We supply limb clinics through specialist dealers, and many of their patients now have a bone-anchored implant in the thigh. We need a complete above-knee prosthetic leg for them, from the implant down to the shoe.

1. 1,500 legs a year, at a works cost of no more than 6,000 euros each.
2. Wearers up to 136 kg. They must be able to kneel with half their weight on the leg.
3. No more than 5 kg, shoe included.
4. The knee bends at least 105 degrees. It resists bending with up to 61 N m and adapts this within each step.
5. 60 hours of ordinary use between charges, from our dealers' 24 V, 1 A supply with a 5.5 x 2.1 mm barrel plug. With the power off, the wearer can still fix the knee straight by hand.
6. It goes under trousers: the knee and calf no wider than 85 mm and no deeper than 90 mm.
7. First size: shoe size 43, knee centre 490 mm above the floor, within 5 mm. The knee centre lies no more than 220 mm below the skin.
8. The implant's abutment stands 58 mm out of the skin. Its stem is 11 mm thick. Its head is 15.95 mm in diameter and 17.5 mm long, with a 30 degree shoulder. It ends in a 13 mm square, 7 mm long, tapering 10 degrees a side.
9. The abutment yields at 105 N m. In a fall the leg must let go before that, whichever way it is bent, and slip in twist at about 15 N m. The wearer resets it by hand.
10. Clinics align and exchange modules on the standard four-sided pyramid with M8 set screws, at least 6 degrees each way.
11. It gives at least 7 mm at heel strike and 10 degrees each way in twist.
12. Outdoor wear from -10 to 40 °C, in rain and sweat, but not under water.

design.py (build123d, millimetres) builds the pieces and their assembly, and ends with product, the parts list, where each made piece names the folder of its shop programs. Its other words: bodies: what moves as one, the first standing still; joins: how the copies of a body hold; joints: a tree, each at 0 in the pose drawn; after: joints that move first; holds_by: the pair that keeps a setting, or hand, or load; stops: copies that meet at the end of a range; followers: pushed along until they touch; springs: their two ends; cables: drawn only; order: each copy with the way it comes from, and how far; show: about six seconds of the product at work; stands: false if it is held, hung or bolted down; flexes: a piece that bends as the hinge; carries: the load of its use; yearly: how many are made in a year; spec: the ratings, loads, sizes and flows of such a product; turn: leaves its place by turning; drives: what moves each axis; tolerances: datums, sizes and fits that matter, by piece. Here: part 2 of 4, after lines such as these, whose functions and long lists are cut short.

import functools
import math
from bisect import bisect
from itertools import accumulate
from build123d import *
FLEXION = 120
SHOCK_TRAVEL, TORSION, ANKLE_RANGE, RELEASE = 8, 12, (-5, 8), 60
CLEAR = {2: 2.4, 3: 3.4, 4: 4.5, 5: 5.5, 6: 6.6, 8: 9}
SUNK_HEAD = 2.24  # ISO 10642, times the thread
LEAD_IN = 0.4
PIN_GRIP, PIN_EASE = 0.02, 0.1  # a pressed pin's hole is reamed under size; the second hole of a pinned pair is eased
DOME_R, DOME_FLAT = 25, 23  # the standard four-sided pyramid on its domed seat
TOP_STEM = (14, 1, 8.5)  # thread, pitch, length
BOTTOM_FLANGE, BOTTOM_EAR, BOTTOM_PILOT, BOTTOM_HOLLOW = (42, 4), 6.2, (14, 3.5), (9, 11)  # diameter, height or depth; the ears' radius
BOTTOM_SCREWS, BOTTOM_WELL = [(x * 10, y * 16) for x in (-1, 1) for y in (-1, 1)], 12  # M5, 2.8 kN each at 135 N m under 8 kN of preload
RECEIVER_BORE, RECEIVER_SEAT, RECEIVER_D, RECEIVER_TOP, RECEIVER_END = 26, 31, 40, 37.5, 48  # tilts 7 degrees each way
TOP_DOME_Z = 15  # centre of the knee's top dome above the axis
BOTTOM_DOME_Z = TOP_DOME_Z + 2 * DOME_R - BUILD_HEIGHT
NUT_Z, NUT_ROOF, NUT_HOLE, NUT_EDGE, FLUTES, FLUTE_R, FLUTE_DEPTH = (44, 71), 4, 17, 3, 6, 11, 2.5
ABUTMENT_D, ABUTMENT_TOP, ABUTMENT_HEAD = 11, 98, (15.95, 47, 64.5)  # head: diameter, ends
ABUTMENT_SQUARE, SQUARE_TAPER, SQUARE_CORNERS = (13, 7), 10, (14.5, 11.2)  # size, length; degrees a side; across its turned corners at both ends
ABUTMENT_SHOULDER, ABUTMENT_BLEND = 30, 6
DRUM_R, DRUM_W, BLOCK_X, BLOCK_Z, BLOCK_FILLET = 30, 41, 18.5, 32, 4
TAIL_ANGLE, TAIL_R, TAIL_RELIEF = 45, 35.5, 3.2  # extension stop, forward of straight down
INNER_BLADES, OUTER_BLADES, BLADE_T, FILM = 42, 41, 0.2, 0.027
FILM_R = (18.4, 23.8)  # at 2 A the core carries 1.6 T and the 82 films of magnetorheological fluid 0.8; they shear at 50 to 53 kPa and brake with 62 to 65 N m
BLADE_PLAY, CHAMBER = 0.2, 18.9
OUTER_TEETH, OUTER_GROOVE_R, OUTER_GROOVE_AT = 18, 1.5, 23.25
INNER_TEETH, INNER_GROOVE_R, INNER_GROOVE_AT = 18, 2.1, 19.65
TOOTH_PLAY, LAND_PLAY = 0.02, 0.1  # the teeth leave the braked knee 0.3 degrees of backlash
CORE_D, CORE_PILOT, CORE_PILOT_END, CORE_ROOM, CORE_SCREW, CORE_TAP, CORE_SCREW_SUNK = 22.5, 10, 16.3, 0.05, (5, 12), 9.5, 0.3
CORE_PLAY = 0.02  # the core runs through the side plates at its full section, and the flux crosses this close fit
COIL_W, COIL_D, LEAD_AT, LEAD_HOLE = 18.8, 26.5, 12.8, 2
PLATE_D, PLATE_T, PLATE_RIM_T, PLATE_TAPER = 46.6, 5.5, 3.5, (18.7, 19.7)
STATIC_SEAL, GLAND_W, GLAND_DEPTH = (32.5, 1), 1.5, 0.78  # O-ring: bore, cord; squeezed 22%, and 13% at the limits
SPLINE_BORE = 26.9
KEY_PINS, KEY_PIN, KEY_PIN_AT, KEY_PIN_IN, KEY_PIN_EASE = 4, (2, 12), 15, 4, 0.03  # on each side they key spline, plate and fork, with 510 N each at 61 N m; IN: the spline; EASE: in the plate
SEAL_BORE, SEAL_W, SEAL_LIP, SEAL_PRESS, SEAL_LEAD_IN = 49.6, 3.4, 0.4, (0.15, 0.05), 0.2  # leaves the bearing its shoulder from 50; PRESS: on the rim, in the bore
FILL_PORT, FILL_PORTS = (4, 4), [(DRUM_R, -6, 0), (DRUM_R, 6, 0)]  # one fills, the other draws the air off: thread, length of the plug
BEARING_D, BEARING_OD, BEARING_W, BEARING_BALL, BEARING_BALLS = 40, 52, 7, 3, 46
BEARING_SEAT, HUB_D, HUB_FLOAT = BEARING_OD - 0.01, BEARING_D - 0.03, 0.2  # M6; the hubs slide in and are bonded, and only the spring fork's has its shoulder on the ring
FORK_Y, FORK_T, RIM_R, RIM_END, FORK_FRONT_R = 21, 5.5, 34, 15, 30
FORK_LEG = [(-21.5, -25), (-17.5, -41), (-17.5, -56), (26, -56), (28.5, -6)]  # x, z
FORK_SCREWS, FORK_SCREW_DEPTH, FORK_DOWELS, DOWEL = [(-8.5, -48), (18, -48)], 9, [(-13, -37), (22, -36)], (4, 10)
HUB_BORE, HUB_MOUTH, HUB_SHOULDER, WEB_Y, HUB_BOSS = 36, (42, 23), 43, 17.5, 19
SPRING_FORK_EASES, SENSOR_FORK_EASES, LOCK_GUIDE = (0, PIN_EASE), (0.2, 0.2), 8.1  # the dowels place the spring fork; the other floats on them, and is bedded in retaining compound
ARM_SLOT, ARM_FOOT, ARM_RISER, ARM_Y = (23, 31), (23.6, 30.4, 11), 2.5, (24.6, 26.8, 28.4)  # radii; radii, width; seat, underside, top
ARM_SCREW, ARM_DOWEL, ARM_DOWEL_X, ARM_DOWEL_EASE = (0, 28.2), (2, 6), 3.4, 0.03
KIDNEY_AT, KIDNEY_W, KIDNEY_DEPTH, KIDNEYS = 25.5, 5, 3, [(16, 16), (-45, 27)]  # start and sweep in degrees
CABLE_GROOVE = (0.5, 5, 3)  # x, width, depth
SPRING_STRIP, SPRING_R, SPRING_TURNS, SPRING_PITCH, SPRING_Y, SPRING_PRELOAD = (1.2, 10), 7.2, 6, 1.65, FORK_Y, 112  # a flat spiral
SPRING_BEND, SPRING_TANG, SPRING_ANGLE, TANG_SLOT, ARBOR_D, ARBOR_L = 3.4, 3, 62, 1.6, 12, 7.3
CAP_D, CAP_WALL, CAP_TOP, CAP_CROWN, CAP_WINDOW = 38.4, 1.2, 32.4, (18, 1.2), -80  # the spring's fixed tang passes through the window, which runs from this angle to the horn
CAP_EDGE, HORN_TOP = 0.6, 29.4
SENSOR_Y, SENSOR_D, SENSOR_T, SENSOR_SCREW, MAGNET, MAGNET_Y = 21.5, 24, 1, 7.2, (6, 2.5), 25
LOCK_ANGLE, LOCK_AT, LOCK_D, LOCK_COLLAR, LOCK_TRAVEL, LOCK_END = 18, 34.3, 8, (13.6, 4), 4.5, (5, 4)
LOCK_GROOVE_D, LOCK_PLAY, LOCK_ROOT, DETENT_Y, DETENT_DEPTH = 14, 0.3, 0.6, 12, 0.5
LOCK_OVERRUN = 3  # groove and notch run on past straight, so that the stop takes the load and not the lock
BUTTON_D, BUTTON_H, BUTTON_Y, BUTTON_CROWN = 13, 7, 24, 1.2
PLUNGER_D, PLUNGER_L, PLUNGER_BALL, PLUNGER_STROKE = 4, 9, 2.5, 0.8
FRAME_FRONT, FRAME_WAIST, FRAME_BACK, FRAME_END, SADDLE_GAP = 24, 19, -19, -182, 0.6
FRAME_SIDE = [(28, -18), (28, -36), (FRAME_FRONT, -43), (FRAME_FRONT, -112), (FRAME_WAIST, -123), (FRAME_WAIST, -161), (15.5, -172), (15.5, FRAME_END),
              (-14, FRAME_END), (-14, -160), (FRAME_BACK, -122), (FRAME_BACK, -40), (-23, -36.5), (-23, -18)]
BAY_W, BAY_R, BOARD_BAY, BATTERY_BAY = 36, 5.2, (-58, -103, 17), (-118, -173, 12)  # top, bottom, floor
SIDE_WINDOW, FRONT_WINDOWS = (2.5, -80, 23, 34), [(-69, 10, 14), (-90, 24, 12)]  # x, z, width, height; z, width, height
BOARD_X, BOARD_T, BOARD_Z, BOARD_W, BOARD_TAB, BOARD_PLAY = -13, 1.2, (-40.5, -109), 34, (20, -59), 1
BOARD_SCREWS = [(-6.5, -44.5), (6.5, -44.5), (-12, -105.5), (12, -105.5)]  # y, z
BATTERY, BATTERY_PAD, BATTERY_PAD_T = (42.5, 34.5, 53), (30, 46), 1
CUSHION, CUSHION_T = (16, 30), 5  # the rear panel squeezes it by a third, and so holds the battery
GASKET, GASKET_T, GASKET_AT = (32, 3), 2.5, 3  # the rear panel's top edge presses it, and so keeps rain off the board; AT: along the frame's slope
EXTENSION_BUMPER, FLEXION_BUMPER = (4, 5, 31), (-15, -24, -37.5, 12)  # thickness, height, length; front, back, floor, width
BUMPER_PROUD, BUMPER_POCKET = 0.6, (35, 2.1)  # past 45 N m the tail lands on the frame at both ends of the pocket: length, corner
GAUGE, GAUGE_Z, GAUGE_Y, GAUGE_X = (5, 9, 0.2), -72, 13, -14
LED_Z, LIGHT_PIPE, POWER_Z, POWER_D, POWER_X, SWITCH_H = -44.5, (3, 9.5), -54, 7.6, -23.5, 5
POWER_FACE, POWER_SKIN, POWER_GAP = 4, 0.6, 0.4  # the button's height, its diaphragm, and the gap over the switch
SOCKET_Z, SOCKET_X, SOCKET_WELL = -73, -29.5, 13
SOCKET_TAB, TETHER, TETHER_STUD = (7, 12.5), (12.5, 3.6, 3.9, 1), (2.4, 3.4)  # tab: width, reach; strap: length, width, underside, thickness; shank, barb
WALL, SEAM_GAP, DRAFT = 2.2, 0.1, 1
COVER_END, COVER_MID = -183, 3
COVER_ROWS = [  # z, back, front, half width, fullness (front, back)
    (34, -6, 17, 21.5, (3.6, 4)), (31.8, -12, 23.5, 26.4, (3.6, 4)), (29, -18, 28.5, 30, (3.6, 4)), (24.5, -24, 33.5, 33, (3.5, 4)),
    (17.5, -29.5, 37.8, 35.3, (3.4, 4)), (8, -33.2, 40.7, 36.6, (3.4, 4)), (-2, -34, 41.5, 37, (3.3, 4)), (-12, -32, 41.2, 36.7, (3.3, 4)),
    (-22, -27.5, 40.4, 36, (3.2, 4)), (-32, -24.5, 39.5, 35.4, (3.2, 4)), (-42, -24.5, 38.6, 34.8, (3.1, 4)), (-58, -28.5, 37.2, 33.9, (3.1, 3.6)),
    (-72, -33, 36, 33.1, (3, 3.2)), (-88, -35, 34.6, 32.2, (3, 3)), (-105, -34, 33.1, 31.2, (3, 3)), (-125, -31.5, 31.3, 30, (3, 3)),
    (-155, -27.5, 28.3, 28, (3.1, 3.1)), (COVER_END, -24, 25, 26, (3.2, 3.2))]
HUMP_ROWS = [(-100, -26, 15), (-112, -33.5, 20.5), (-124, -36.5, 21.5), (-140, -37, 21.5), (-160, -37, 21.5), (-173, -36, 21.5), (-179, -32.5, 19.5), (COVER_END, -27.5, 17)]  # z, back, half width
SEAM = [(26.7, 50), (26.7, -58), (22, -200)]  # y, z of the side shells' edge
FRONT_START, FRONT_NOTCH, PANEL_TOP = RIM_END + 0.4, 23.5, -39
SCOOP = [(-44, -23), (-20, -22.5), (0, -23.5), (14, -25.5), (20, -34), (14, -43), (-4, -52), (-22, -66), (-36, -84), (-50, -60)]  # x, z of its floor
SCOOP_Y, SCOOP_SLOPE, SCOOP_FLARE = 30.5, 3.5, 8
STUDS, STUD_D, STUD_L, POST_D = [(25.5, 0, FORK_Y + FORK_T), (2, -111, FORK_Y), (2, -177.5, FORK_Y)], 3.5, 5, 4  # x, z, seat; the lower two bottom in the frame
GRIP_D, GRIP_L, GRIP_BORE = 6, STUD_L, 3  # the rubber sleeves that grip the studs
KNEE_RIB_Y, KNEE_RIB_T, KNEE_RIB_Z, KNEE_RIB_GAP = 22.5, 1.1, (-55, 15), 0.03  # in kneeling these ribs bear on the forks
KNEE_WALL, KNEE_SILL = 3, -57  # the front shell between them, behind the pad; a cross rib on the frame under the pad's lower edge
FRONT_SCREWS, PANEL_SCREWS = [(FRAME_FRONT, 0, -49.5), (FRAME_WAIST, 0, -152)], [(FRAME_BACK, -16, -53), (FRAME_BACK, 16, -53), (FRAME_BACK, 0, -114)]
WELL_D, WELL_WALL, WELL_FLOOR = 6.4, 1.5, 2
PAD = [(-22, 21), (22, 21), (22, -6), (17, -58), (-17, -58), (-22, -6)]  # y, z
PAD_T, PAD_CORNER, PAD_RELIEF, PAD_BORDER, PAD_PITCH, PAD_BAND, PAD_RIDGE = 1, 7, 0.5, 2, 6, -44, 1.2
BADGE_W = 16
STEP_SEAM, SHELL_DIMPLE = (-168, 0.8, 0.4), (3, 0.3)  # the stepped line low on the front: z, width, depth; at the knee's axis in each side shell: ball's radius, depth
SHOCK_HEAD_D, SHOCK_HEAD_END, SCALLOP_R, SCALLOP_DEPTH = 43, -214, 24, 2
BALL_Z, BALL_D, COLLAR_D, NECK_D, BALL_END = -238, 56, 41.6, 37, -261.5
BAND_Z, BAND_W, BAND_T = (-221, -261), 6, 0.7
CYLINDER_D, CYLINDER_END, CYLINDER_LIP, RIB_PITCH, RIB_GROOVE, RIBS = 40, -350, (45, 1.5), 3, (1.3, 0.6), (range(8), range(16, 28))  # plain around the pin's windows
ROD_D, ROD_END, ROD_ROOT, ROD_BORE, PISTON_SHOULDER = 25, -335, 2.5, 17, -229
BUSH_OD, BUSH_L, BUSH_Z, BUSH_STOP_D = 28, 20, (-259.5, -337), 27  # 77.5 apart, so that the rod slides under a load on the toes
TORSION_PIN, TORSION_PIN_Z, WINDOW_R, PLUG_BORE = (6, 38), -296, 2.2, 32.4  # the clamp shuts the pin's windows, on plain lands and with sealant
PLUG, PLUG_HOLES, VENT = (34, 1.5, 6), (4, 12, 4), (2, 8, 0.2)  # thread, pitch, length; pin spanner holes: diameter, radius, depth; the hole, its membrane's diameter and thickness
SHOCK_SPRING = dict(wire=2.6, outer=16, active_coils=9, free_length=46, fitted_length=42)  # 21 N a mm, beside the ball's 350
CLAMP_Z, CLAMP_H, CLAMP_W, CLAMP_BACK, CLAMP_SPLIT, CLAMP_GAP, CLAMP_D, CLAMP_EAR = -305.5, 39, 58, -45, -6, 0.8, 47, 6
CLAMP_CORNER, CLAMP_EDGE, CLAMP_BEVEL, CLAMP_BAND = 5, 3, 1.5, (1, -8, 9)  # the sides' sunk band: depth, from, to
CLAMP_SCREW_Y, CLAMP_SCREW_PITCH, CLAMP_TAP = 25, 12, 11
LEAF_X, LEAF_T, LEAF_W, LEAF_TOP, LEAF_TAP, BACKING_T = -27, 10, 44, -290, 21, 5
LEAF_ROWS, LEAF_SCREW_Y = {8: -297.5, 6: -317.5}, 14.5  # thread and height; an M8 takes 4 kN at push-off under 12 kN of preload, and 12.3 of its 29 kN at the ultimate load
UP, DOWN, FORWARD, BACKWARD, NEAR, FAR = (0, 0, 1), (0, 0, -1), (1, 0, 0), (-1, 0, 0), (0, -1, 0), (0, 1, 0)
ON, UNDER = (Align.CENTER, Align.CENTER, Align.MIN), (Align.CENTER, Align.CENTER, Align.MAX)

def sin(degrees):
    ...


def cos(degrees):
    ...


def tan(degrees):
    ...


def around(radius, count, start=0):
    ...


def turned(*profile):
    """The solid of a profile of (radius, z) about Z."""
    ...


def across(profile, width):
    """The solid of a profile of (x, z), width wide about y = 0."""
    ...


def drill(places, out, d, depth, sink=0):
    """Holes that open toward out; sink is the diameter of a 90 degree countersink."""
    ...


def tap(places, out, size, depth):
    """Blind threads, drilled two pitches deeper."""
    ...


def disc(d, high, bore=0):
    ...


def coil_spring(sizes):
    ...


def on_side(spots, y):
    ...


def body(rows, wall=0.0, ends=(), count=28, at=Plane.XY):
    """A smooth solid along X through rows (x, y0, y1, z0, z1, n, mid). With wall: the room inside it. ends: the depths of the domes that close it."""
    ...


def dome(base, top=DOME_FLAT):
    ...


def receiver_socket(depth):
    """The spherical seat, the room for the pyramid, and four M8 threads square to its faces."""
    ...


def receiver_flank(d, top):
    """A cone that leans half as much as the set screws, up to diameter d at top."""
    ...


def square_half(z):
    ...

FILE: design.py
def make_abutment():
    """The implant maker's part; its stem yields at 105 N m. The rest lies in the bone."""
    (d, low, top), end, r = ABUTMENT_HEAD, ABUTMENT_HEAD[1] - ABUTMENT_SQUARE[1], ABUTMENT_D / 2
    with BuildPart() as part:
        for z in (end, low):
            with BuildSketch(Plane.XY.offset(z)):
                Rectangle(2 * square_half(z), 2 * square_half(z))
        loft(ruled=True)
        add(turned((0, end), (SQUARE_CORNERS[1] / 2, end), (SQUARE_CORNERS[0] / 2, low), (0, low)), mode=Mode.INTERSECT)
        with BuildSketch(Plane.XZ):
            Polygon((0, low), (d / 2 - 0.4, low), (d / 2, low + 1.5), (d / 2, top), (r, top + (d / 2 - r) / tan(ABUTMENT_SHOULDER)), (r, ABUTMENT_TOP - 1), (r - 1, ABUTMENT_TOP), (0, ABUTMENT_TOP), align=None)
            fillet(vertices().filter_by(lambda v: top + 1 < v.Y < NUT_Z[1]), ABUTMENT_BLEND)
        revolve(axis=Axis.Z)
    return part.part


# ================================================================ magnetorheological brake
LOCK_X, LOCK_Z = LOCK_AT * sin(LOCK_ANGLE), -LOCK_AT * cos(LOCK_ANGLE)
HOUSING_BORE, SPLINE_D = 2 * (FILM_R[1] + BLADE_PLAY), 2 * (FILM_R[0] - BLADE_PLAY)
BEARING_Y, PLATE_Y = DRUM_W / 2 - BEARING_W, CHAMBER / 2 + PLATE_T
ARM_DOWELS = [(side * ARM_DOWEL_X, ARM_SCREW[1]) for side in (-1, 1)]
LOCK_GROOVE_W = LOCK_COLLAR[1] + 2 * LOCK_PLAY


def arc_band(radius, width, start, sweep):
    SlotArc(Edge.make_circle(radius, start_angle=start, end_angle=start + sweep), width)


def housing_spline():
    with BuildSketch() as sketch:
        Circle(HOUSING_BORE / 2)
        with PolarLocations(OUTER_GROOVE_AT, OUTER_TEETH):
            Circle(OUTER_GROOVE_R)
    return sketch.sketch


def make_brake_housing():
    half = DRUM_W / 2
    with BuildPart() as part:
        with BuildSketch(Plane.XZ):
            Circle(DRUM_R)
            Rectangle(2 * BLOCK_X, BLOCK_Z, align=(Align.CENTER, Align.MIN))
            fillet(vertices().filter_by(lambda v: 10 < v.Y < BLOCK_Z - 1), BLOCK_FILLET)
            with Locations(Rot(0, 0, TAIL_ANGLE)):  # the tail meets the extension bumper
                Polygon((0, 0), (0, -TAIL_R), (3, 0.3 - TAIL_R), (DRUM_R * sin(35), -DRUM_R * cos(35)), align=None)
                with Locations((-TAIL_RELIEF, -DRUM_R - 1)):
                    Circle(TAIL_RELIEF, mode=Mode.SUBTRACT)
        extrude(amount=half, both=True)
        with Locations((0, 0, TOP_DOME_Z)):
            add(dome(BLOCK_Z - TOP_DOME_Z))
        with BuildSketch(Plane.XZ):
            add(housing_spline())
        extrude(amount=half, both=True, mode=Mode.SUBTRACT)
        for out in (NEAR, FAR):
            drill([Vector(out) * half], out, SEAL_BORE, half - CHAMBER / 2)
            drill([Vector(out) * BEARING_Y], out, SEAL_BORE, 1, sink=SEAL_BORE + 2 * SEAL_LEAD_IN)
            drill([Vector(out) * half], out, BEARING_SEAT, BEARING_W, sink=BEARING_SEAT + 0.6)
            tap(on_side([ARM_SCREW], out[1] * half), out, 2, 4.5)
            drill(on_side(ARM_DOWELS, out[1] * half), out, ARM_DOWEL[0] + ARM_DOWEL_EASE, ARM_DOWEL[1] / 2 + 0.7)
        with BuildSketch(Plane.XZ):  # the lock's collar runs in this groove
            arc_band(LOCK_AT, LOCK_GROOVE_D, 270 + LOCK_ANGLE - FLEXION - 2, FLEXION + 2 + LOCK_OVERRUN)
        extrude(amount=LOCK_GROOVE_W / 2, both=True, mode=Mode.SUBTRACT)
        with BuildSketch(Plane.XZ):  # and locks in this notch
            arc_band(LOCK_AT, LOCK_GROOVE_D, 270 + LOCK_ANGLE, LOCK_OVERRUN)
        extrude(amount=LOCK_TRAVEL + LOCK_GROOVE_W / 2, mode=Mode.SUBTRACT)
        drill(FILL_PORTS, FORWARD, FILL_PORT[0], DRUM_R - FILM_R[1] + 1)
        drill([(0, 0, TOP_DOME_Z + DOME_FLAT)], UP, TOP_STEM[0], TOP_STEM[2] + 1.5)
        drill([(0, 0, TOP_DOME_Z + DOME_FLAT)], UP, TOP_STEM[0] - TOP_STEM[1], TOP_STEM[2] + 3.2)
    return part.part


def make_outer_blade():
    with BuildPart() as part:
        with BuildSketch():
            Circle(HOUSING_BORE / 2 - LAND_PLAY)
            with PolarLocations(OUTER_GROOVE_AT, OUTER_TEETH):
                Circle(OUTER_GROOVE_R - TOOTH_PLAY)
            Circle(FILM_R[0], mode=Mode.SUBTRACT)
        extrude(amount=BLADE_T)
    return part.part


def spline_outline(land=0, tooth=0):
    with BuildSketch() as sketch:
        Circle(SPLINE_D / 2 + land)
        with PolarLocations(INNER_GROOVE_AT, INNER_TEETH, 10):
            Circle(INNER_GROOVE_R - tooth, mode=Mode.SUBTRACT)
    return sketch.sketch


def make_inner_blade():
    with BuildPart() as part:
        with BuildSketch():
            Circle(FILM_R[1])
            add(spline_outline(LAND_PLAY, TOOTH_PLAY), mode=Mode.SUBTRACT)
        extrude(amount=BLADE_T)
    return part.part


KEY_SPOTS = around(KEY_PIN_AT, KEY_PINS, 45)


def make_inner_spline():
    """It holds the side plates apart, and its flat ends close the static seals' glands."""
    r, end = SPLINE_D / 2, CHAMBER / 2
    with BuildPart() as part:
        with BuildSketch():
            add(spline_outline())
        extrude(amount=end, both=True)
        add(turned((0, -end), (r - 0.2, -end), (r + 1, 1.2 - end), (r + 1, end - 1.2), (r - 0.2, end), (0, end)), mode=Mode.INTERSECT)  # leads the blades on
        for out in (UP, DOWN):
            drill([Vector(out) * end], out, SPLINE_BORE, end, sink=SPLINE_BORE + 0.4)
            drill([(x, y, out[2] * end) for x, y in KEY_SPOTS], out, KEY_PIN[0] + PIN_EASE, KEY_PIN_IN + 1)
    return part.part


def make_core():
    r, pilot, end = (CORE_D - CORE_PLAY) / 2, CORE_PILOT / 2 - 0.03, PLATE_Y - CORE_ROOM
    with BuildPart() as part:
        add(turned((0, 0), (r, 0), (r, end - 0.3), (r - 0.3, end), (pilot, end), (pilot, CORE_PILOT_END - 0.3), (pilot - 0.3, CORE_PILOT_END), (0, CORE_PILOT_END)))
        tap([(0, 0, CORE_PILOT_END)], UP, CORE_SCREW[0], CORE_TAP)
        mirror(about=Plane.XY)
    return part.part


def make_side_plate():
    """Its rim is smaller than the housing's bore, and touches only the seal's lip."""
    rim, (flat, thin), gland = PLATE_D / 2, PLATE_TAPER, STATIC_SEAL[0] / 2
    with BuildPart() as part:
        add(turned((0, 0), (gland, 0), (gland, GLAND_DEPTH), (gland + GLAND_W, GLAND_DEPTH), (gland + GLAND_W, 0), (rim, 0), (rim, PLATE_RIM_T - 1), (rim - 0.3, PLATE_RIM_T),
                   (thin, PLATE_RIM_T), (flat, PLATE_T), (0, PLATE_T)))
        drill([(0, 0, 0)], DOWN, CORE_D, PLATE_T, sink=CORE_D + 0.6)
        drill([(x, y, PLATE_T) for x, y in KEY_SPOTS], UP, KEY_PIN[0] + KEY_PIN_EASE, PLATE_T)
        drill([(0, -LEAD_AT, PLATE_T)], UP, LEAD_HOLE, PLATE_T)
    return part.part


def make_rim_seal():
    """A PTFE cup, open to the fluid, whose spring presses its lip on the rim; it gives 0.6 toward the bearing as the fluid warms."""
    with BuildPart() as part:
        add(disc(SEAL_BORE + 2 * SEAL_PRESS[1], SEAL_W, PLATE_D - 2 * SEAL_PRESS[0]))
        add(make_brake_fluid(), mode=Mode.SUBTRACT)
    return part.part


def make_brake_fluid():
    """Only the reserve that stands in a seal's cup; the films between the blades aren't drawn."""
    return disc(SEAL_BORE - 2 * SEAL_LIP, SEAL_W - 1, PLATE_D + 2 * SEAL_LIP)


def make_coil():
    return turned((CORE_D / 2 + 0.03, -COIL_W / 2), (COIL_D / 2, -COIL_W / 2), (COIL_D / 2, COIL_W / 2), (CORE_D / 2 + 0.03, COIL_W / 2))


# ================================================================ forks, spring, angle sensor, lock
FORK_FACE = FORK_Y + FORK_T
SPRING_RADII = [SPRING_R + k * SPRING_PITCH / 2 for k in range(2 * SPRING_TURNS)][::-1]  # half turns, from the outside in
HOOK_AT = SPRING_RADII[0] + SPRING_PITCH / 2 + SPRING_BEND  # the centre of the outer hook
SPRING_END, SPRING_BOSS_Y = HOOK_AT + SPRING_TANG, SPRING_Y - 0.5
HOOK_ANGLE = math.degrees(math.asin(SPRING_BEND / (SPRING_R - SPRING_BEND)))  # past square, so that the inner tang passes through the axis
INNER_TANG = SPRING_BEND / tan(HOOK_ANGLE) + ARBOR_D / 2
SENSOR_SCREWS = [(side * SENSOR_SCREW, 0) for side in (-1, 1)]


def fork(shoulder_y, boss_y, eases):
    """The fork on the outer side of the leg; the shoulder behind its bearing stands at shoulder_y, the head of the core's screw at boss_y; eases: the play of its dowels."""
    with BuildPart() as part:
        with BuildSketch(Plane.XZ.offset(FORK_Y)):
            Circle(RIM_R)
            Rectangle(RIM_END, RIM_R, align=Align.MIN)
            with Locations((RIM_END, 0)):
                Rectangle(RIM_R, 2 * RIM_R, align=(Align.MIN, Align.CENTER), mode=Mode.SUBTRACT)
            Circle(FORK_FRONT_R)
            Polygon(*FORK_LEG, align=None)
            fillet([v for v in vertices() if v.Y < -20 or abs(v.X - RIM_END) < 0.1 and v.Y < RIM_R - 1], 3.2)
        extrude(amount=FORK_T, dir=NEAR)
        with Locations(Plane.XZ):
            hub, shoulder = HUB_D / 2, HUB_SHOULDER / 2
            add(turned((0, PLATE_Y), (hub - 0.4, PLATE_Y), (hub, PLATE_Y + 0.4), (hub, shoulder_y), (shoulder, shoulder_y), (shoulder, FORK_Y), (0, FORK_Y)))
            boss, bore = HUB_BOSS / 2, HUB_BORE / 2
            add(turned((0, FORK_FACE), (0, boss_y), (boss, boss_y), (boss, WEB_Y), (bore, WEB_Y), (bore, FORK_FACE)), mode=Mode.SUBTRACT)
        with BuildSketch(Plane.XZ.offset(FORK_Y)):  # the arm's foot swings in this slot
            arc_band(sum(ARM_SLOT) / 2, ARM_SLOT[1] - ARM_SLOT[0], 78, FLEXION + 24)
        extrude(amount=FORK_T, dir=NEAR, mode=Mode.SUBTRACT)
        with BuildSketch(Plane.XZ.offset(FORK_FACE)):
            for start, sweep in KIDNEYS:
                arc_band(KIDNEY_AT, KIDNEY_W, start, sweep)
        extrude(amount=KIDNEY_DEPTH, dir=FAR, mode=Mode.SUBTRACT)
        with Locations((CABLE_GROOVE[0], -FORK_FACE, 3 - HUB_BORE / 2)):
            Box(CABLE_GROOVE[1], 2 * CABLE_GROOVE[2], 50, align=UNDER, mode=Mode.SUBTRACT)
        drill([(0, -PLATE_Y, 0)], FAR, CORE_PILOT, CORE_PILOT_END - PLATE_Y + 0.3, sink=CORE_PILOT + 2 * LEAD_IN)
        drill([(0, -boss_y, 0)], NEAR, CLEAR[CORE_SCREW[0]], boss_y, sink=CORE_SCREW[0] * SUNK_HEAD + 2 * CORE_SCREW_SUNK)
        drill(on_side(KEY_SPOTS, -PLATE_Y), FAR, KEY_PIN[0] + PIN_EASE, WEB_Y - PLATE_Y, sink=KEY_PIN[0] + 2 * LEAD_IN)
        drill([(LOCK_X, -FORK_Y, LOCK_Z)], FAR, LOCK_GUIDE, FORK_T, sink=LOCK_D + 2 * LEAD_IN)
        drill([(LOCK_X, -FORK_FACE, LOCK_Z)], NEAR, BUTTON_D + 0.6, FORK_FACE - BUTTON_Y)
        drill(on_side(FORK_SCREWS, -FORK_FACE), NEAR, CLEAR[5], FORK_T, sink=5 * SUNK_HEAD)
        for ease, spot in zip(eases, on_side(FORK_DOWELS, -FORK_Y)):
            drill([spot], FAR, DOWEL[0] + ease, FORK_T, sink=DOWEL[0] + 2 * LEAD_IN)
        drill(on_side([STUDS[0][:2]], -FORK_FACE), NEAR, GRIP_D, FORK_T)
    return part.part


def spring_line():
    """The strip's centre line, edge by edge from the outer tang to the inner one."""
    edges = [Edge.make_line((SPRING_END, -SPRING_BEND), (HOOK_AT, -SPRING_BEND))]
    for radius, angle in [(SPRING_BEND, -90), *[(radius, 180) for radius in SPRING_RADII], (SPRING_BEND, 90 + HOOK_ANGLE)]:
        edges.append(JernArc(edges[-1] @ 1, edges[-1] % 1, radius, angle).edge())
    return [*edges, Edge.make_line(edges[-1] @ 1, edges[-1] @ 1 + (edges[-1] % 1) * INNER_TANG)]


SPRING_LINE = spring_line()
OUTER_HOOK, INNER_HOOK = (Wire([edge.rotate(Axis.Z, SPRING_ANGLE) for edge in edges]) for edges in (SPRING_LINE[:2], SPRING_LINE[-2:]))


def make_spring_fork():
    with BuildPart() as part:
        add(fork(DRUM_W / 2, SPRING_BOSS_Y, SPRING_FORK_EASES))
        with BuildSketch(Plane.XZ.offset(SPRING_Y)):  # holds the spring's fixed hook and tang
            SlotArc(OUTER_HOOK, TANG_SLOT)
        extrude(amount=FORK_T, mode=Mode.SUBTRACT)
    return part.part


def make_sensor_fork():
    with BuildPart() as part:
        add(mirror(fork(DRUM_W / 2 + HUB_FLOAT, SENSOR_Y, SENSOR_FORK_EASES), Plane.XZ))
        drill([(0, FORK_FACE, 0)], FAR, HUB_MOUTH[0], FORK_FACE - HUB_MOUTH[1])
        drill([(0, PLATE_Y, -LEAD_AT - 0.5)], NEAR, 4, WEB_Y - PLATE_Y)
        drill(on_side(SENSOR_SCREWS, SENSOR_Y), FAR, 2, SENSOR_Y - PLATE_Y)
    return part.part


def make_extension_spring():
    """Flexion winds it up, from 1.3 N m to 2.05 in a step and 2.7 in kneeling: 615, 970 and 1270 MPa in its hooks. The outer tang stands in the fork, the inner one in the cap's arbor."""
    t, width = SPRING_STRIP
    with BuildPart() as part:
        with BuildSketch(Plane.YZ.offset(SPRING_END)):
            with Locations((-SPRING_BEND, width / 2)):
                Rectangle(t, width)
        sweep(path=Wire(SPRING_LINE))
    return part.part


def arm(reach):
    """The foot that is dowelled and screwed to the housing, and the arm that leads inward from it to reach."""
    (inner, outer, width), (seat, under, top) = ARM_FOOT, ARM_Y
    with BuildPart() as part:
        with BuildSketch(Plane.XY.offset(DRUM_W / 2)):
            Circle(outer)
            with Locations((0, inner)):
                Rectangle(width, outer, align=(Align.CENTER, Align.MIN), mode=Mode.INTERSECT)
        extrude(amount=seat - DRUM_W / 2)
        with Locations((0, inner, seat)):
            Box(width, ARM_RISER, under - seat, align=(Align.CENTER, Align.MIN, Align.MIN))
        with Locations((0, reach, under)):
            Box(width, inner + ARM_RISER - reach, top - under, align=(Align.CENTER, Align.MIN, Align.MIN))
        drill([(*ARM_SCREW, seat)], UP, 2.2, seat)
        drill([(x, y, seat) for x, y in ARM_DOWELS], UP, ARM_DOWEL[0] + ARM_DOWEL_EASE, seat)
    return part.part


def make_sensor_arm():
    with BuildPart() as part:
        add(arm(0))
        with Locations((0, 0, MAGNET_Y + 0.2)):
            Cylinder(ARM_FOOT[2] / 2, ARM_Y[2] - MAGNET_Y - 0.2, align=ON)
        drill([(0, 0, MAGNET_Y)], DOWN, MAGNET[0] + 0.1, MAGNET[1])
    return part.part


HORN, HORN_R = (HOOK_AT * cos(SPRING_ANGLE), HOOK_AT * sin(SPRING_ANGLE)), SPRING_BEND - TANG_SLOT / 2


def make_spring_cap():
    """The spring is wound in it on the bench and its outer hook dropped over the horn, which keeps the preload until the fork's slot takes it."""
    r, roof, under, (crown, high) = CAP_D / 2, CAP_TOP - CAP_WALL, ARM_Y[1], CAP_CROWN
    with BuildPart() as part:
        add(turned((0, roof - ARBOR_L), (ARBOR_D / 2, roof - ARBOR_L), (ARBOR_D / 2, roof), (r - CAP_WALL, roof), (r - CAP_WALL, under), (r, under), (r, CAP_TOP - CAP_EDGE), (r - CAP_EDGE, CAP_TOP),
                   (crown / 2, CAP_TOP), (crown / 2, CAP_TOP + high), (0, CAP_TOP + high)))
        with BuildSketch(Plane.XY.offset(under)):
            Polygon((0, 0), *[(CAP_D * cos(a), CAP_D * sin(a)) for a in (CAP_WINDOW, 0, SPRING_ANGLE)], align=None)
            Circle(ARBOR_D, mode=Mode.SUBTRACT)
        extrude(amount=roof - under, mode=Mode.SUBTRACT)
        for reach, top in ((CAP_D, HORN_TOP), (r, roof)):  # the horn; under the roof it rises to it
            with BuildSketch(Plane.XY.offset(under)):
                with Locations(HORN):
                    Circle(HORN_R)
                Circle(reach, mode=Mode.INTERSECT)
            extrude(amount=top - under)
        add(arm(r - CAP_WALL))
        with BuildSketch(Plane.XY.offset(roof)):  # holds the spring's moving hook and tang
            SlotArc(INNER_HOOK, TANG_SLOT)
        extrude(amount=-ARBOR_L, mode=Mode.SUBTRACT)
    return part.part

def make_sensor_board():
    with BuildPart() as part:
        Cylinder(SENSOR_D / 2, SENSOR_T, align=ON)
        drill([(x, y, SENSOR_T) for x, y in SENSOR_SCREWS], UP, 2.2, SENSOR_T)
    return part.part


def make_lock_pin(stock=0):
    """Along +z as drawn, open; the two vees take the ball plunger, the knurled ends the buttons. stock: what is left on the shank for grinding."""
    r, (collar, width), (end_d, end_l), far = LOCK_D / 2 - 0.02 + stock, LOCK_COLLAR, LOCK_END, BUTTON_Y + LOCK_TRAVEL
    end, deep = end_d / 2 + 0.04, DETENT_DEPTH + stock
    vees = [p for y in (DETENT_Y, DETENT_Y + LOCK_TRAVEL) for p in ((r, y - deep / tan(30)), (r - deep, y), (r, y + deep / tan(30)))]
    with BuildPart() as part:
        with BuildSketch(Plane.XZ):
            Polygon((0, -BUTTON_Y - end_l), (end - 0.4, -BUTTON_Y - end_l), (end, 0.4 - BUTTON_Y - end_l), (end, -BUTTON_Y), (r - 0.3, -BUTTON_Y), (r, 0.3 - BUTTON_Y), (r, -width / 2),
                    (collar / 2 - 0.4, -width / 2), (collar / 2, 0.4 - width / 2), (collar / 2, width / 2 - 0.4), (collar / 2 - 0.4, width / 2), (r, width / 2),
                    *vees, (r, far - 0.3), (r - 0.3, far), (end, far), (end, far + end_l - 0.4), (end - 0.4, far + end_l), (0, far + end_l), align=None)
            fillet(vertices().filter_by(lambda v: v.X < r + 0.1 and abs(v.Y) < width), LOCK_ROOT)
        revolve(axis=Axis.Z)
    return part.part


def make_lock_button():
    r = BUTTON_D / 2
    with BuildPart() as part:
        with BuildSketch(Plane.XZ):
            with BuildLine():
                Polyline((r, BUTTON_H - BUTTON_CROWN), (r, 0), (0, 0), (0, BUTTON_H))
                TangentArc((0, BUTTON_H), (r, BUTTON_H - BUTTON_CROWN), tangent=(1, 0))
            make_face()
        revolve(axis=Axis.Z)
        drill([(0, 0, 0)], DOWN, LOCK_END[0], LOCK_END[1] + 0.8)
    return part.part


# ================================================================ frame and what it carries
PLUNGER_NOSE = LOCK_X + LOCK_D / 2 + 0.25


def flexion_face(x):
    """The height at x of the plane in which the housing's block lies at full flexion."""
    return (BLOCK_X + x * cos(FLEXION)) / -sin(FLEXION)


def board_outline(grown=0):
    (top, bottom), (tab, shoulder) = BOARD_Z, BOARD_TAB
    with BuildSketch() as sketch:
        with Locations((0, top + grown)):
            RectangleRounded(tab + 2 * grown, top - bottom, 2.2 + grown, align=(Align.CENTER, Align.MAX))
        with Locations((0, shoulder + grown)):
            RectangleRounded(BOARD_W + 2 * grown, shoulder - bottom + 2 * grown, 2.2 + grown, align=(Align.CENTER, Align.MAX))
        fillet(vertices().filter_by(lambda v: abs(v.Y - shoulder - grown) < 0.1 and abs(v.X) < tab / 2 + grown + 0.1), 1.5)
    return sketch.sketch


def make_frame():
    with BuildPart() as part:
        with BuildSketch(Plane.XZ):
            Polygon(*FRAME_SIDE, align=None)
            fillet(vertices().filter_by(lambda v: FRAME_END < v.Y < -38), 5.2)
            Circle(DRUM_R + SADDLE_GAP, mode=Mode.SUBTRACT)
            with Locations(Rot(0, 0, TAIL_ANGLE) * Pos(-BUMPER_PROUD, 0)):
                Rectangle(50, 60, align=(Align.MIN, Align.MAX), mode=Mode.SUBTRACT)
            with Locations(Rot(0, 0, FLEXION)):
                Rectangle(2 * BLOCK_X + 2, 60, align=(Align.CENTER, Align.MIN), mode=Mode.SUBTRACT)
            with Locations(Pos(LOCK_X, LOCK_Z) * Rot(0, 0, LOCK_ANGLE + 90)):
                SlotCenterPoint((5, 0), (10, 0), LOCK_D + 0.4, mode=Mode.SUBTRACT)
            with Locations(SIDE_WINDOW[:2]):
                RectangleRounded(*SIDE_WINDOW[2:], 6, mode=Mode.SUBTRACT)
        extrude(amount=FORK_Y, both=True)
        with BuildSketch(Plane.YZ.rotated((0, -TAIL_ANGLE, 0))):  # the extension bumper's pocket, open toward the drum
            with Locations((0, -TAIL_R - 0.2)):
                RectangleRounded(BUMPER_POCKET[0], 10, BUMPER_POCKET[1], align=(Align.CENTER, Align.MIN))
        extrude(amount=-EXTENSION_BUMPER[0], mode=Mode.SUBTRACT)
        with BuildSketch(Plane.XZ.offset(LOCK_TRAVEL / 2)):  # room for the lock's collar
            with Locations(Pos(LOCK_X, LOCK_Z) * Rot(0, 0, LOCK_ANGLE + 90)):
                SlotCenterPoint((5, 0), (10, 0), LOCK_GROOVE_D)
        extrude(amount=(LOCK_GROOVE_W + LOCK_TRAVEL) / 2, both=True, mode=Mode.SUBTRACT)
        with BuildSketch(Plane.YZ.offset(BOARD_X)):
            add(board_outline(BOARD_PLAY))
        extrude(amount=-15, mode=Mode.SUBTRACT)
        with BuildSketch(Plane.YZ.offset(BOARD_X + 1)):  # keeps the board's back clear
            with Locations((0, BOARD_TAB[1] + 1)):
                RectangleRounded(BOARD_TAB[0] + 2 * BOARD_PLAY, 20, 3.2)
        extrude(amount=-2, mode=Mode.SUBTRACT)
        for top, bottom, floor in (BOARD_BAY, BATTERY_BAY):
            with BuildSketch(Plane.YZ.offset(floor)):
                with Locations((0, (top + bottom) / 2)):
                    RectangleRounded(BAY_W, top - bottom, BAY_R)
            extrude(amount=-45, mode=Mode.SUBTRACT)
        with BuildSketch(Plane.YZ.offset(FRAME_FRONT)):
            for z, width, height in FRONT_WINDOWS:
                with Locations((0, z)):
                    RectangleRounded(width, height, 4)
        extrude(amount=-10, mode=Mode.SUBTRACT)
        front, _, floor, width = FLEXION_BUMPER
        with BuildSketch(Plane.YZ.offset(front)):
            with Locations((0, floor)):
                RectangleRounded(width + 3.4, 20, 1.6, align=(Align.CENTER, Align.MIN))
        extrude(amount=-15, mode=Mode.SUBTRACT)
        for out in (NEAR, FAR):
            tap(on_side(FORK_SCREWS, out[1] * FORK_Y), out, 5, FORK_SCREW_DEPTH)
            drill(on_side(FORK_DOWELS, out[1] * FORK_Y), out, DOWEL[0] - PIN_GRIP, DOWEL[1] / 2 + 0.7)
            drill(on_side([s[:2] for s in STUDS[1:]], out[1] * FORK_Y), out, GRIP_D, GRIP_L)
        tap([(BOARD_X, y, z) for y, z in BOARD_SCREWS], BACKWARD, 2, 4.5)
        tap(PANEL_SCREWS, BACKWARD, 3, 7)
        tap(FRONT_SCREWS[:1], FORWARD, 3, 7)
        drill(FRONT_SCREWS[1:], FORWARD, 3, 10)
        drill([(FRAME_SIDE[0][0], DETENT_Y, LOCK_Z)], FORWARD, PLUNGER_D, FRAME_SIDE[0][0] - LOCK_X)
        drill([(0, 0, FRAME_END)], DOWN, BOTTOM_PILOT[0], BATTERY_BAY[1] - FRAME_END, sink=BOTTOM_PILOT[0] + 2 * LEAD_IN)
        tap([(x, y, FRAME_END) for x, y in BOTTOM_SCREWS], DOWN, 5, FORK_SCREW_DEPTH + 0.5)
    return part.part


def make_extension_bumper():
    with BuildPart() as part:
        Box(*EXTENSION_BUMPER)
    return part.part


def flexion_bumper_section():
    front, back, floor, _ = FLEXION_BUMPER
    return [(front, flexion_face(front)), (back, flexion_face(back)), (back, floor), (front, floor)]


def make_flexion_bumper():
    return across(flexion_bumper_section(), FLEXION_BUMPER[3])


def make_main_board():
    with BuildPart() as part:
        with BuildSketch():
            add(board_outline())
        extrude(amount=BOARD_T)
        drill([(y, z, BOARD_T) for y, z in BOARD_SCREWS], UP, 2.2, BOARD_T)
    return part.part


def make_battery():
    """Four prismatic 103450 cells, 10.5 thick each, and their protection board in a sleeve."""
    with BuildPart() as part:
        with BuildSketch(Plane.YZ):
            RectangleRounded(*BATTERY[1:], 3)
        extrude(amount=-BATTERY[0])
        with BuildSketch():  # the cells' rounded edges
            RectangleRounded(*BATTERY[:2], 2.5, align=(Align.MAX, Align.CENTER))
        extrude(amount=BATTERY[2], both=True, mode=Mode.INTERSECT)
    return part.part


def foam(size, thickness):
    with BuildPart() as part:
        with BuildSketch():
            RectangleRounded(*size, 3)
        extrude(amount=thickness)
    return part.part


def make_battery_pad():
    return foam(BATTERY_PAD, BATTERY_PAD_T)


def make_battery_cushion():
    return foam(CUSHION, CUSHION_T)


def make_panel_gasket():
    with BuildPart() as part:
        Box(*GASKET, GASKET_T, align=ON)
    return part.part


def make_strain_gauge():
    with BuildPart() as part:
        Box(*GAUGE, align=ON)
    return part.part


# ================================================================ knee cover
ALONG_SHIN = Plane((0, 0, 0), x_dir=DOWN, z_dir=FORWARD)


@functools.cache
def calf(wall=0):
    rows = [(-z, -half, half, back, front, n, COVER_MID) for z, back, front, half, n in COVER_ROWS]
    if wall > 0:
        rows[-1] = (rows[-1][0] + 2, *rows[-1][1:])
    return body(rows, wall, count=40, at=ALONG_SHIN)


@functools.cache
def hump(wall=0):
    """The battery's bulge, low on the calf."""
    run_out = [(COVER_END - 3, HUMP_ROWS[-1][1] + 3.7, HUMP_ROWS[-1][2] - 1.9)] * (wall > 0)
    return body([(-z, -half, half, back, 0, (2.5, 6), -14) for z, back, half in HUMP_ROWS + run_out], wall, count=20, at=ALONG_SHIN)


def scoop(wall=0):
    """The hollow round the lock's button on the outer side; it deepens toward the back."""
    floor = Plane.XZ.offset(SCOOP_Y - wall).rotated((0, 0, -SCOOP_SLOPE))
    wires = []
    for rise in (0, SCOOP_FLARE):
        grown = rise + wall * 0.4
        points = [Vector(p) + (Vector(b) - Vector(a)).normalized().rotate(Axis.Z, 90) * grown for a, p, b in zip(SCOOP[-1:] + SCOOP, SCOOP, SCOOP[1:] + SCOOP[:1])]
        wires.append(floor.offset(rise + wall * bool(rise)) * Wire(Edge.make_spline(points, periodic=True, parameters=list(range(len(SCOOP) + 1)))))
    return Solid.make_loft(wires, ruled=True)


def between_seams(x0, x1, gap):
    """What lies between the side shells from x0 outward to x1, with draft."""
    with BuildPart() as part:
        for x, less in ((x0, gap), (x1, gap + abs(x1 - x0) * tan(0.6) * bool(gap))):
            with BuildSketch(Plane.YZ.offset(x)):
                Polygon(*[(y - less, z) for y, z in SEAM], *[(less - y, z) for y, z in SEAM[::-1]], align=None)
        loft(ruled=True)
    return part.part


def beyond_seam():
    with BuildPart() as part:
        with BuildSketch(Plane.YZ):
            Polygon(*[(-y, z) for y, z in SEAM], (-60, SEAM[-1][1]), (-60, SEAM[0][1]), align=None)
        extrude(amount=60, both=True)
    return part.part


def tapered(place, out, d, length, draft=DRAFT):
    """A cone of diameter d at place that widens toward out."""
    return Solid.make_cone(d / 2, d / 2 + length * tan(draft), length, Plane(place, z_dir=out))


def wells(seats, out):
    """Bosses that stand on the frame, and the wells in them for M3 screws."""
    floors = [Vector(seat) + Vector(out) * WELL_FLOOR for seat in seats]
    bosses = [tapered(seat, out, WELL_D + 2 * WELL_WALL, 25) for seat in seats]
    return bosses, [tapered(floor, out, WELL_D, 25).fuse(Solid.make_cylinder(CLEAR[3] / 2, WELL_FLOOR, Plane(seat, z_dir=out))) for seat, floor in zip(seats, floors)]


@functools.cache
def side_shell_forms():
    """The outer side shell's skin, the room behind it, its studs and the button's hole."""
    radius, deep = SHELL_DIMPLE
    dimple = Pos(0, deep - radius - max(row[3] for row in COVER_ROWS), 0) * Solid.make_sphere(radius)
    skin, room, posts = calf() - scoop() - dimple, calf(WALL) - scoop(WALL), []
    for x, z, seat in STUDS:
        stud = Plane((x, -seat, z), z_dir=FAR) * turned((0, 0), (STUD_D / 2, 0), (STUD_D / 2, STUD_L - 1), (STUD_D / 2 - 0.5, STUD_L), (0, STUD_L))
        posts.append((tapered((x, -seat, z), NEAR, POST_D, 15) & calf(WALL / 2)) + stud)
    return skin, room, posts, [tapered((LOCK_X, -FORK_FACE, LOCK_Z), NEAR, BUTTON_D + 1.4, 15)]


def side_shell():
    skin, room, posts, holes = side_shell_forms()
    with BuildPart() as part:
        add(skin)
        add(beyond_seam(), mode=Mode.INTERSECT)
        add(room, mode=Mode.SUBTRACT)
        add(posts)
        add(holes, mode=Mode.SUBTRACT)
    return part.part


def make_outer_shell():
    return side_shell()


def make_inner_shell():
    return mirror(side_shell(), Plane.XZ)


def front_notch():
    """The front shell is open above the drum, and notched for the housing's block and the receiver."""
    with BuildPart() as part:
        with BuildSketch():
            with BuildLine():
                edge = [(0, 40), (FRONT_START, 40), (FRONT_START, FORK_Y + 0.3), (BLOCK_X + 2.5, FORK_Y)]
                Polyline(*[(x, -y) for x, y in edge[::-1]], *edge)
                ThreePointArc(edge[-1], (FRONT_NOTCH, 0), (edge[-1][0], -edge[-1][1]))
            make_face()
        extrude(amount=60, dir=UP)
    return part.part


def knee_rib(y):
    low, top = KNEE_RIB_Z
    with BuildPart() as part:
        with BuildSketch(Plane.YZ.offset(FRAME_FRONT)):
            with Locations((y, (low + top) / 2)):
                Rectangle(KNEE_RIB_T, top - low)
        extrude(amount=20, taper=-0.8)
        add(across([(x + KNEE_RIB_GAP, z) for x, z in FORK_LEG], 2 * FORK_FACE), mode=Mode.SUBTRACT)
        Cylinder(FORK_FRONT_R + KNEE_RIB_GAP, 2 * FORK_FACE, rotation=(90, 0, 0), mode=Mode.SUBTRACT)
    return part.part


def knee_sill():
    with BuildPart() as part:
        with BuildSketch(Plane.YZ.offset(FRAME_FRONT + KNEE_RIB_GAP)):
            with Locations((0, KNEE_SILL)):
                Rectangle(2 * FORK_Y - 4, KNEE_RIB_T)
        extrude(amount=20, taper=-0.8)
    return part.part


def step_seam():
    """Rises from the middle of the front shell's lower edge, and runs across to the inner side."""
    z, width, deep = STEP_SEAM
    with BuildSketch(mode=Mode.PRIVATE) as sketch:
        with Locations((-width / 2, z)):
            Rectangle(width, 20, align=(Align.MIN, Align.MAX))
            Rectangle(SEAM[0][0], width, align=(Align.MIN, Align.MAX))
    return in_front(sketch.sketch) - calf(deep)


@functools.cache
def front_shell_forms():
    bosses, holes = wells(FRONT_SCREWS, FORWARD)
    bosses += [*[knee_rib(side * KNEE_RIB_Y) for side in (-1, 1)], knee_sill()]
    panel = Pos(FRAME_FRONT, 0, KNEE_SILL) * Box(20, 2 * KNEE_RIB_Y, KNEE_RIB_Z[1] - KNEE_SILL - 0.5, align=(Align.MIN, Align.CENTER, Align.MIN))
    with BuildPart() as skin:
        add(between_seams(COVER_MID, 50, SEAM_GAP))
        add(front_notch(), mode=Mode.SUBTRACT)
        add(calf(), mode=Mode.INTERSECT)
        add(step_seam(), mode=Mode.SUBTRACT)
    return skin.part, calf(WALL) - (panel - calf(KNEE_WALL)), [boss & calf(WALL / 2) for boss in bosses], holes


def hollow(skin, room, bosses, holes):
    with BuildPart() as part:
        add(skin)
        add(room, mode=Mode.SUBTRACT)
        add(bosses)
        add(holes, mode=Mode.SUBTRACT)
    return part.part


def make_front_shell():
    return hollow(*front_shell_forms())


@functools.cache
def rear_panel_forms():
    bosses, holes = wells(PANEL_SCREWS, BACKWARD)
    for x, z, outside, inside in ((POWER_X, POWER_Z, POWER_D + 4, POWER_D + 0.4), (POWER_X + 2.5, LED_Z, LIGHT_PIPE[0] + 2.6, LIGHT_PIPE[0])):
        bosses.append(tapered((x, 0, z), BACKWARD, outside, 12))
        holes.append(Solid.make_cylinder(inside / 2, 12, Plane((x, 0, z), z_dir=BACKWARD)) if z == LED_Z else tapered((x, 0, z), BACKWARD, inside, 12))
    bosses.append(tapered((SOCKET_X + WALL, 0, SOCKET_Z), BACKWARD, SOCKET_WELL + 3.4, 12))
    holes.append(tapered((SOCKET_X, 0, SOCKET_Z), BACKWARD, SOCKET_WELL, 12).fuse(Solid.make_cylinder(4.1, WALL, Plane((SOCKET_X, 0, SOCKET_Z), z_dir=FORWARD))))
    bosses.append(tapered((SOCKET_X, TETHER[0], SOCKET_Z), BACKWARD, TETHER_STUD[0] + 3, 12))
    holes.append(tapered((SOCKET_X, TETHER[0], SOCKET_Z), BACKWARD, TETHER_STUD[0] + 0.2, 12))
    with BuildPart() as skin:
        add(between_seams(-5, -45, SEAM_GAP))
        split(bisect_by=Plane((-25, 0, PANEL_TOP), z_dir=(-sin(DRAFT), 0, cos(DRAFT))), keep=Keep.BOTTOM)
        add(calf() + hump(), mode=Mode.INTERSECT)
    within = calf(WALL / 2) + hump(WALL / 2)
    return skin.part, calf(WALL) + hump(WALL), [boss & within for boss in bosses], holes


def make_rear_panel():
    return hollow(*rear_panel_forms())


def in_front(sketch):
    """What lies ahead of the shin's middle within a sketch of (y, z)."""
    return extrude(Plane.YZ.offset(COVER_MID + 5) * sketch, amount=50, dir=FORWARD, mode=Mode.PRIVATE)


@functools.cache
def pad_outline():
    with BuildSketch() as sketch:
        Polygon(*PAD, align=None)
        fillet(vertices(), PAD_CORNER)
    return sketch.sketch


@functools.cache
def pad_skin():
    """The pad's outside: a border and a field of raised diamonds, and a ridge over a plain band."""
    field = offset(pad_outline(), -PAD_BORDER, mode=Mode.PRIVATE)
    inner = offset(pad_outline(), -PAD_BORDER - PAD_PITCH / 2, mode=Mode.PRIVATE).face()
    spots = [((i + j % 2 / 2) * PAD_PITCH, PAD_BAND + (j + 1) * PAD_PITCH / 2) for i in range(-4, 4) for j in range(21)]
    with BuildSketch() as relief:
        add(pad_outline())
        add(field, mode=Mode.SUBTRACT)
        with Locations((0, PAD_BAND - PAD_RIDGE)):
            Rectangle(2 * PAD[1][0], PAD_RIDGE)
        add(pad_outline(), mode=Mode.INTERSECT)
        with Locations(*[spot for spot in spots if inner.is_inside(spot)]):
            RegularPolygon(PAD_PITCH / 2 - 0.7, 4)
    return (calf(-PAD_T) & in_front(pad_outline())) + (calf(-PAD_T - PAD_RELIEF) & in_front(relief.sketch))


def make_kneeling_pad():
    with BuildPart() as part:
        add(pad_skin())
        add(calf(), mode=Mode.SUBTRACT)
    return part.part


@functools.cache
def badge_skin():
    with BuildSketch() as sketch:
        with Locations(FRONT_SCREWS[1][1:]):
            RectangleRounded(BADGE_W, BADGE_W, 2)
    return calf(-PAD_T) & in_front(sketch.sketch)


def make_badge():
    with BuildPart() as part:
        add(badge_skin())
        add(calf(), mode=Mode.SUBTRACT)
    return part.part


def make_power_button():
    """A sealed cap: its diaphragm carries the stem that presses the switch."""
    r, stem_end, roof = POWER_D / 2, POWER_X - (BOARD_X - BOARD_T - SWITCH_H) + POWER_GAP, POWER_FACE - POWER_SKIN
    return turned((0, stem_end), (1.1, stem_end), (1.3, roof), (r - 0.8, roof), (r - 0.7, -1), (r + 1.7, -1), (r + 1.7, 0), (r, 0), (r - 0.1, POWER_FACE), (1.8, POWER_FACE), (1.2, POWER_FACE + 0.8), (0, POWER_FACE + 0.8))


def make_light_pipe():
    r, length = LIGHT_PIPE[0] / 2 - 0.1, LIGHT_PIPE[1]
    return turned((0, 0), (r - 0.3, 0), (r, 0.3), (r, length - 0.3), (r - 0.3, length), (0, length))


def make_charging_socket():
    """Takes the 5.5 x 2.1 barrel plug."""
    return turned((0, -13), (3.25, -13), (3.25, -8), (4, -8), (4, 0), (5, 0), (5, 2), (2.85, 2), (2.85, -7), (1, -7), (1, 0), (0, 0))


def make_socket_cap():
    """Its tab points up, along x, and stands 2 off the panel; a bead grips in the socket, and the strap's stud snaps into the panel."""
    r, (tab, reach), (length, strap, under, t), (shank, barb) = SOCKET_WELL / 2 - 0.4, SOCKET_TAB, TETHER, TETHER_STUD
    with BuildPart() as part:
        add(turned((0, 2), (1.6, 2), (1.7, -2.5), (2.6, -2.5), (3.15, -1.3), (3.15, -0.5), (2.9, 0), (2.95, 2), (r - 0.1, 2), (r, under), (r, under + t), (0, under + t)))
        with BuildSketch(Plane.XY.offset(under + t)):
            SlotCenterPoint((reach / 2 - tab / 2, 0), (reach - tab / 2, 0), tab)
        extrude(amount=-2.4)
        with BuildSketch(Plane.XY.offset(under)):
            SlotCenterPoint((0, length / 2), (0, length), strap)
        extrude(amount=t)
        with Locations((0, length, 0)):
            add(turned((0, -2), (shank / 2 - 0.4, -2), (barb / 2, -0.5), (barb / 2, -0.1), (shank / 2, -0.1), (shank / 2 + 0.1, under), (0, under)))
    return part.part


# ================================================================ shock and torsion unit
CYLINDER_TOP = PISTON_SHOULDER - SHOCK_TRAVEL
WINDOW_W = 2 * ((TORSION_PIN[1] / 2 - 0.1 * TORSION_PIN[0]) * sin(TORSION) + TORSION_PIN[0] / 2 * cos(TORSION))
WINDOW_TOP, WINDOW_H = TORSION_PIN_Z + TORSION_PIN[0] / 2, TORSION_PIN[0] + SHOCK_TRAVEL + 1
SPRING_ROOF = CYLINDER_END + PLUG[2] + SHOCK_SPRING["fitted_length"]


def from_dome(z):
    """The piston is drawn from the bottom dome's centre, downward."""
    return BOTTOM_DOME_Z - z


def make_shock_piston():
    r, neck, rod = SHOCK_HEAD_D / 2, NECK_D / 2, ROD_D / 2 - 0.015
    head, band, shoulder, end = (from_dome(z) for z in (SHOCK_HEAD_END, BAND_Z[0] - 1, PISTON_SHOULDER, ROD_END))
    with BuildPart() as part:
        with BuildSketch(Plane.XZ):
            Polygon(*receiver_flank(SHOCK_HEAD_D, RECEIVER_TOP - 5), (r, head), (neck, head), (neck, band), (neck - 1, band + 1), (neck - 1, shoulder), (rod, shoulder), (rod, end - 1), (rod - 0.5, end), (0, end), align=None)
            fillet(vertices().filter_by(lambda v: abs(v.Y - shoulder) < 0.01 and v.X < ROD_D / 2), ROD_ROOT)
        revolve(axis=Axis.Z)
        receiver_socket(RECEIVER_TOP)
        with BuildSketch():
            with PolarLocations(r + SCALLOP_R - SCALLOP_DEPTH, 4, 45):
                Circle(SCALLOP_R)
        extrude(amount=head, mode=Mode.SUBTRACT)
        drill([(ROD_D, 0, from_dome(TORSION_PIN_Z))], FORWARD, TORSION_PIN[0] - PIN_GRIP, 2 * ROD_D)
        drill([(0, 0, end)], UP, ROD_BORE, SPRING_ROOF - ROD_END)
    return part.part


def make_shock_cylinder():
    r, neck, (lip, lip_t), (groove, deep), (thread, pitch, plug) = CYLINDER_D / 2, NECK_D / 2, CYLINDER_LIP, RIB_GROOVE, PLUG
    ribs = [p for row in RIBS for k in row for z in [BALL_END - lip_t - 2 - k * RIB_PITCH] for p in ((r, z), (r - deep, z), (r - deep, z - groove), (r, z - groove))]
    seat, stop, upper, lower, relief = BUSH_OD / 2, BUSH_STOP_D / 2, BUSH_Z[0], BUSH_Z[1] + BUSH_L, CYLINDER_END + plug + 2 * pitch
    with BuildPart() as part:
        add(turned((seat + 1.2, CYLINDER_TOP), (neck - 1, CYLINDER_TOP), (neck - 1, BAND_Z[1] + BAND_W + 2), (neck, BAND_Z[1] + BAND_W + 1), (neck, BALL_END), (lip / 2, BALL_END), (lip / 2, BALL_END - lip_t),
                   (r, BALL_END - lip_t), *ribs, (r, CYLINDER_END + 0.5), (r - 0.5, CYLINDER_END), (thread / 2, CYLINDER_END), (thread / 2, relief), (seat + 0.5, relief), (seat, relief + 0.5),
                   (seat, lower), (stop, lower), (stop, upper), (seat, upper), (seat, CYLINDER_TOP - 1.2)))
        with BuildSketch(Plane.YZ):  # the torsion pin sinks and swings in these windows
            with Locations((0, WINDOW_TOP)):
                RectangleRounded(WINDOW_W, WINDOW_H, WINDOW_R, align=(Align.CENTER, Align.MAX))
        extrude(amount=CYLINDER_D, both=True, mode=Mode.SUBTRACT)
    return part.part


def make_shock_spring():
    return coil_spring(SHOCK_SPRING)


def make_shock_plug():
    r, length = PLUG[0] / 2, PLUG[2]
    with BuildPart() as part:
        add(turned((0, 0), (r - 1, 0), (r, 1), (r, length - 1), (r - 1, length), (0, length)))
        drill([(x, y, 0) for x, y in around(PLUG_HOLES[1], 2)], DOWN, PLUG_HOLES[0], PLUG_HOLES[2])
        drill([(0, 0, 0)], DOWN, VENT[0], length)
    return part.part


def make_torsion_ball():
    """Polyurethane of 85 Shore A: about 1 N m a degree."""
    with BuildPart() as part:
        with BuildSketch(Plane.XZ):
            with Locations((0, BALL_Z)):
                Circle(BALL_D / 2)
            with Locations((0, BAND_Z[1] + BAND_W + 0.3)):
                Rectangle(BALL_D, BAND_Z[0] - BAND_Z[1] - BAND_W - 0.6, align=Align.MIN, mode=Mode.INTERSECT)
            with Locations((0, BALL_END)):
                Rectangle(COLLAR_D / 2, SHOCK_HEAD_END - BALL_END, align=Align.MIN)
                Rectangle(NECK_D / 2, SHOCK_HEAD_END - BALL_END, align=Align.MIN, mode=Mode.SUBTRACT)
        revolve(axis=Axis.Z)
    return part.part


def make_band():
    r = COLLAR_D / 2 - 0.2
    with BuildPart() as part:
        Cylinder(r + BAND_T + 0.2, BAND_W, align=ON)
        with Locations((0, r, 0)):  # the crimped ear
            Box(6, 7, BAND_W, align=ON)
        Cylinder(r, BAND_W, align=ON, mode=Mode.SUBTRACT)
    return part.part


CLAMP_SCREWS = [(y * CLAMP_SCREW_Y, z * CLAMP_SCREW_PITCH) for y in (-1, 1) for z in (-1, 0, 1)]
LEAF_HOLES = {size: [(side * LEAF_SCREW_Y, z) for side in (-1, 1)] for size, z in LEAF_ROWS.items()}
SADDLE_FACE, CAP_FACE = CLAMP_SPLIT - CLAMP_GAP / 2, CLAMP_SPLIT + CLAMP_GAP / 2


def make_clamp_saddle():
    half, high, (deep, low, top) = CLAMP_W / 2, CLAMP_H / 2, CLAMP_BAND
    with BuildPart() as part:
        with Locations((CLAMP_BACK, 0, 0)):
            Box(SADDLE_FACE - CLAMP_BACK, CLAMP_W, CLAMP_H, align=(Align.MIN, Align.CENTER, Align.CENTER))
        chamfer(edges().filter_by(Axis.X), CLAMP_EDGE)
        with BuildSketch():
            Polygon((CLAMP_BACK, CLAMP_CORNER - half), (CLAMP_BACK + CLAMP_CORNER, -half), (0, -half), (0, half), (CLAMP_BACK + CLAMP_CORNER, half), (CLAMP_BACK, half - CLAMP_CORNER), align=None)
            Circle(CYLINDER_D / 2, mode=Mode.SUBTRACT)
        extrude(amount=high, both=True, mode=Mode.INTERSECT)
        add(across([(CLAMP_BACK, CLAMP_BEVEL - high), (CLAMP_BACK + CLAMP_BEVEL, -high), (0, -high), (0, high), (CLAMP_BACK + CLAMP_BEVEL, high), (CLAMP_BACK, high - CLAMP_BEVEL)], CLAMP_W), mode=Mode.INTERSECT)
        with BuildSketch(Plane.YZ):
            with Locations((-half - 5 + deep, (low + top) / 2), (half + 5 - deep, (low + top) / 2)):
                RectangleRounded(10, top - low, 3.2)
        extrude(amount=CLAMP_BACK, mode=Mode.SUBTRACT)
        with BuildSketch(Plane.YZ.offset(LEAF_X)):  # the leaf's channel, closed at the top
            with Locations((0, LEAF_TOP - CLAMP_Z + 1)):
                RectangleRounded(LEAF_W + 4, 2 * CLAMP_H, 3.2, align=(Align.CENTER, Align.MAX))
        extrude(amount=CLAMP_BACK, mode=Mode.SUBTRACT)
        for size, spots in LEAF_HOLES.items():
            drill([(LEAF_X, y, z - CLAMP_Z) for y, z in spots], BACKWARD, size, LEAF_TAP)
        tap([(SADDLE_FACE, y, z) for y, z in CLAMP_SCREWS], FORWARD, 4, CLAMP_TAP)
    return part.part
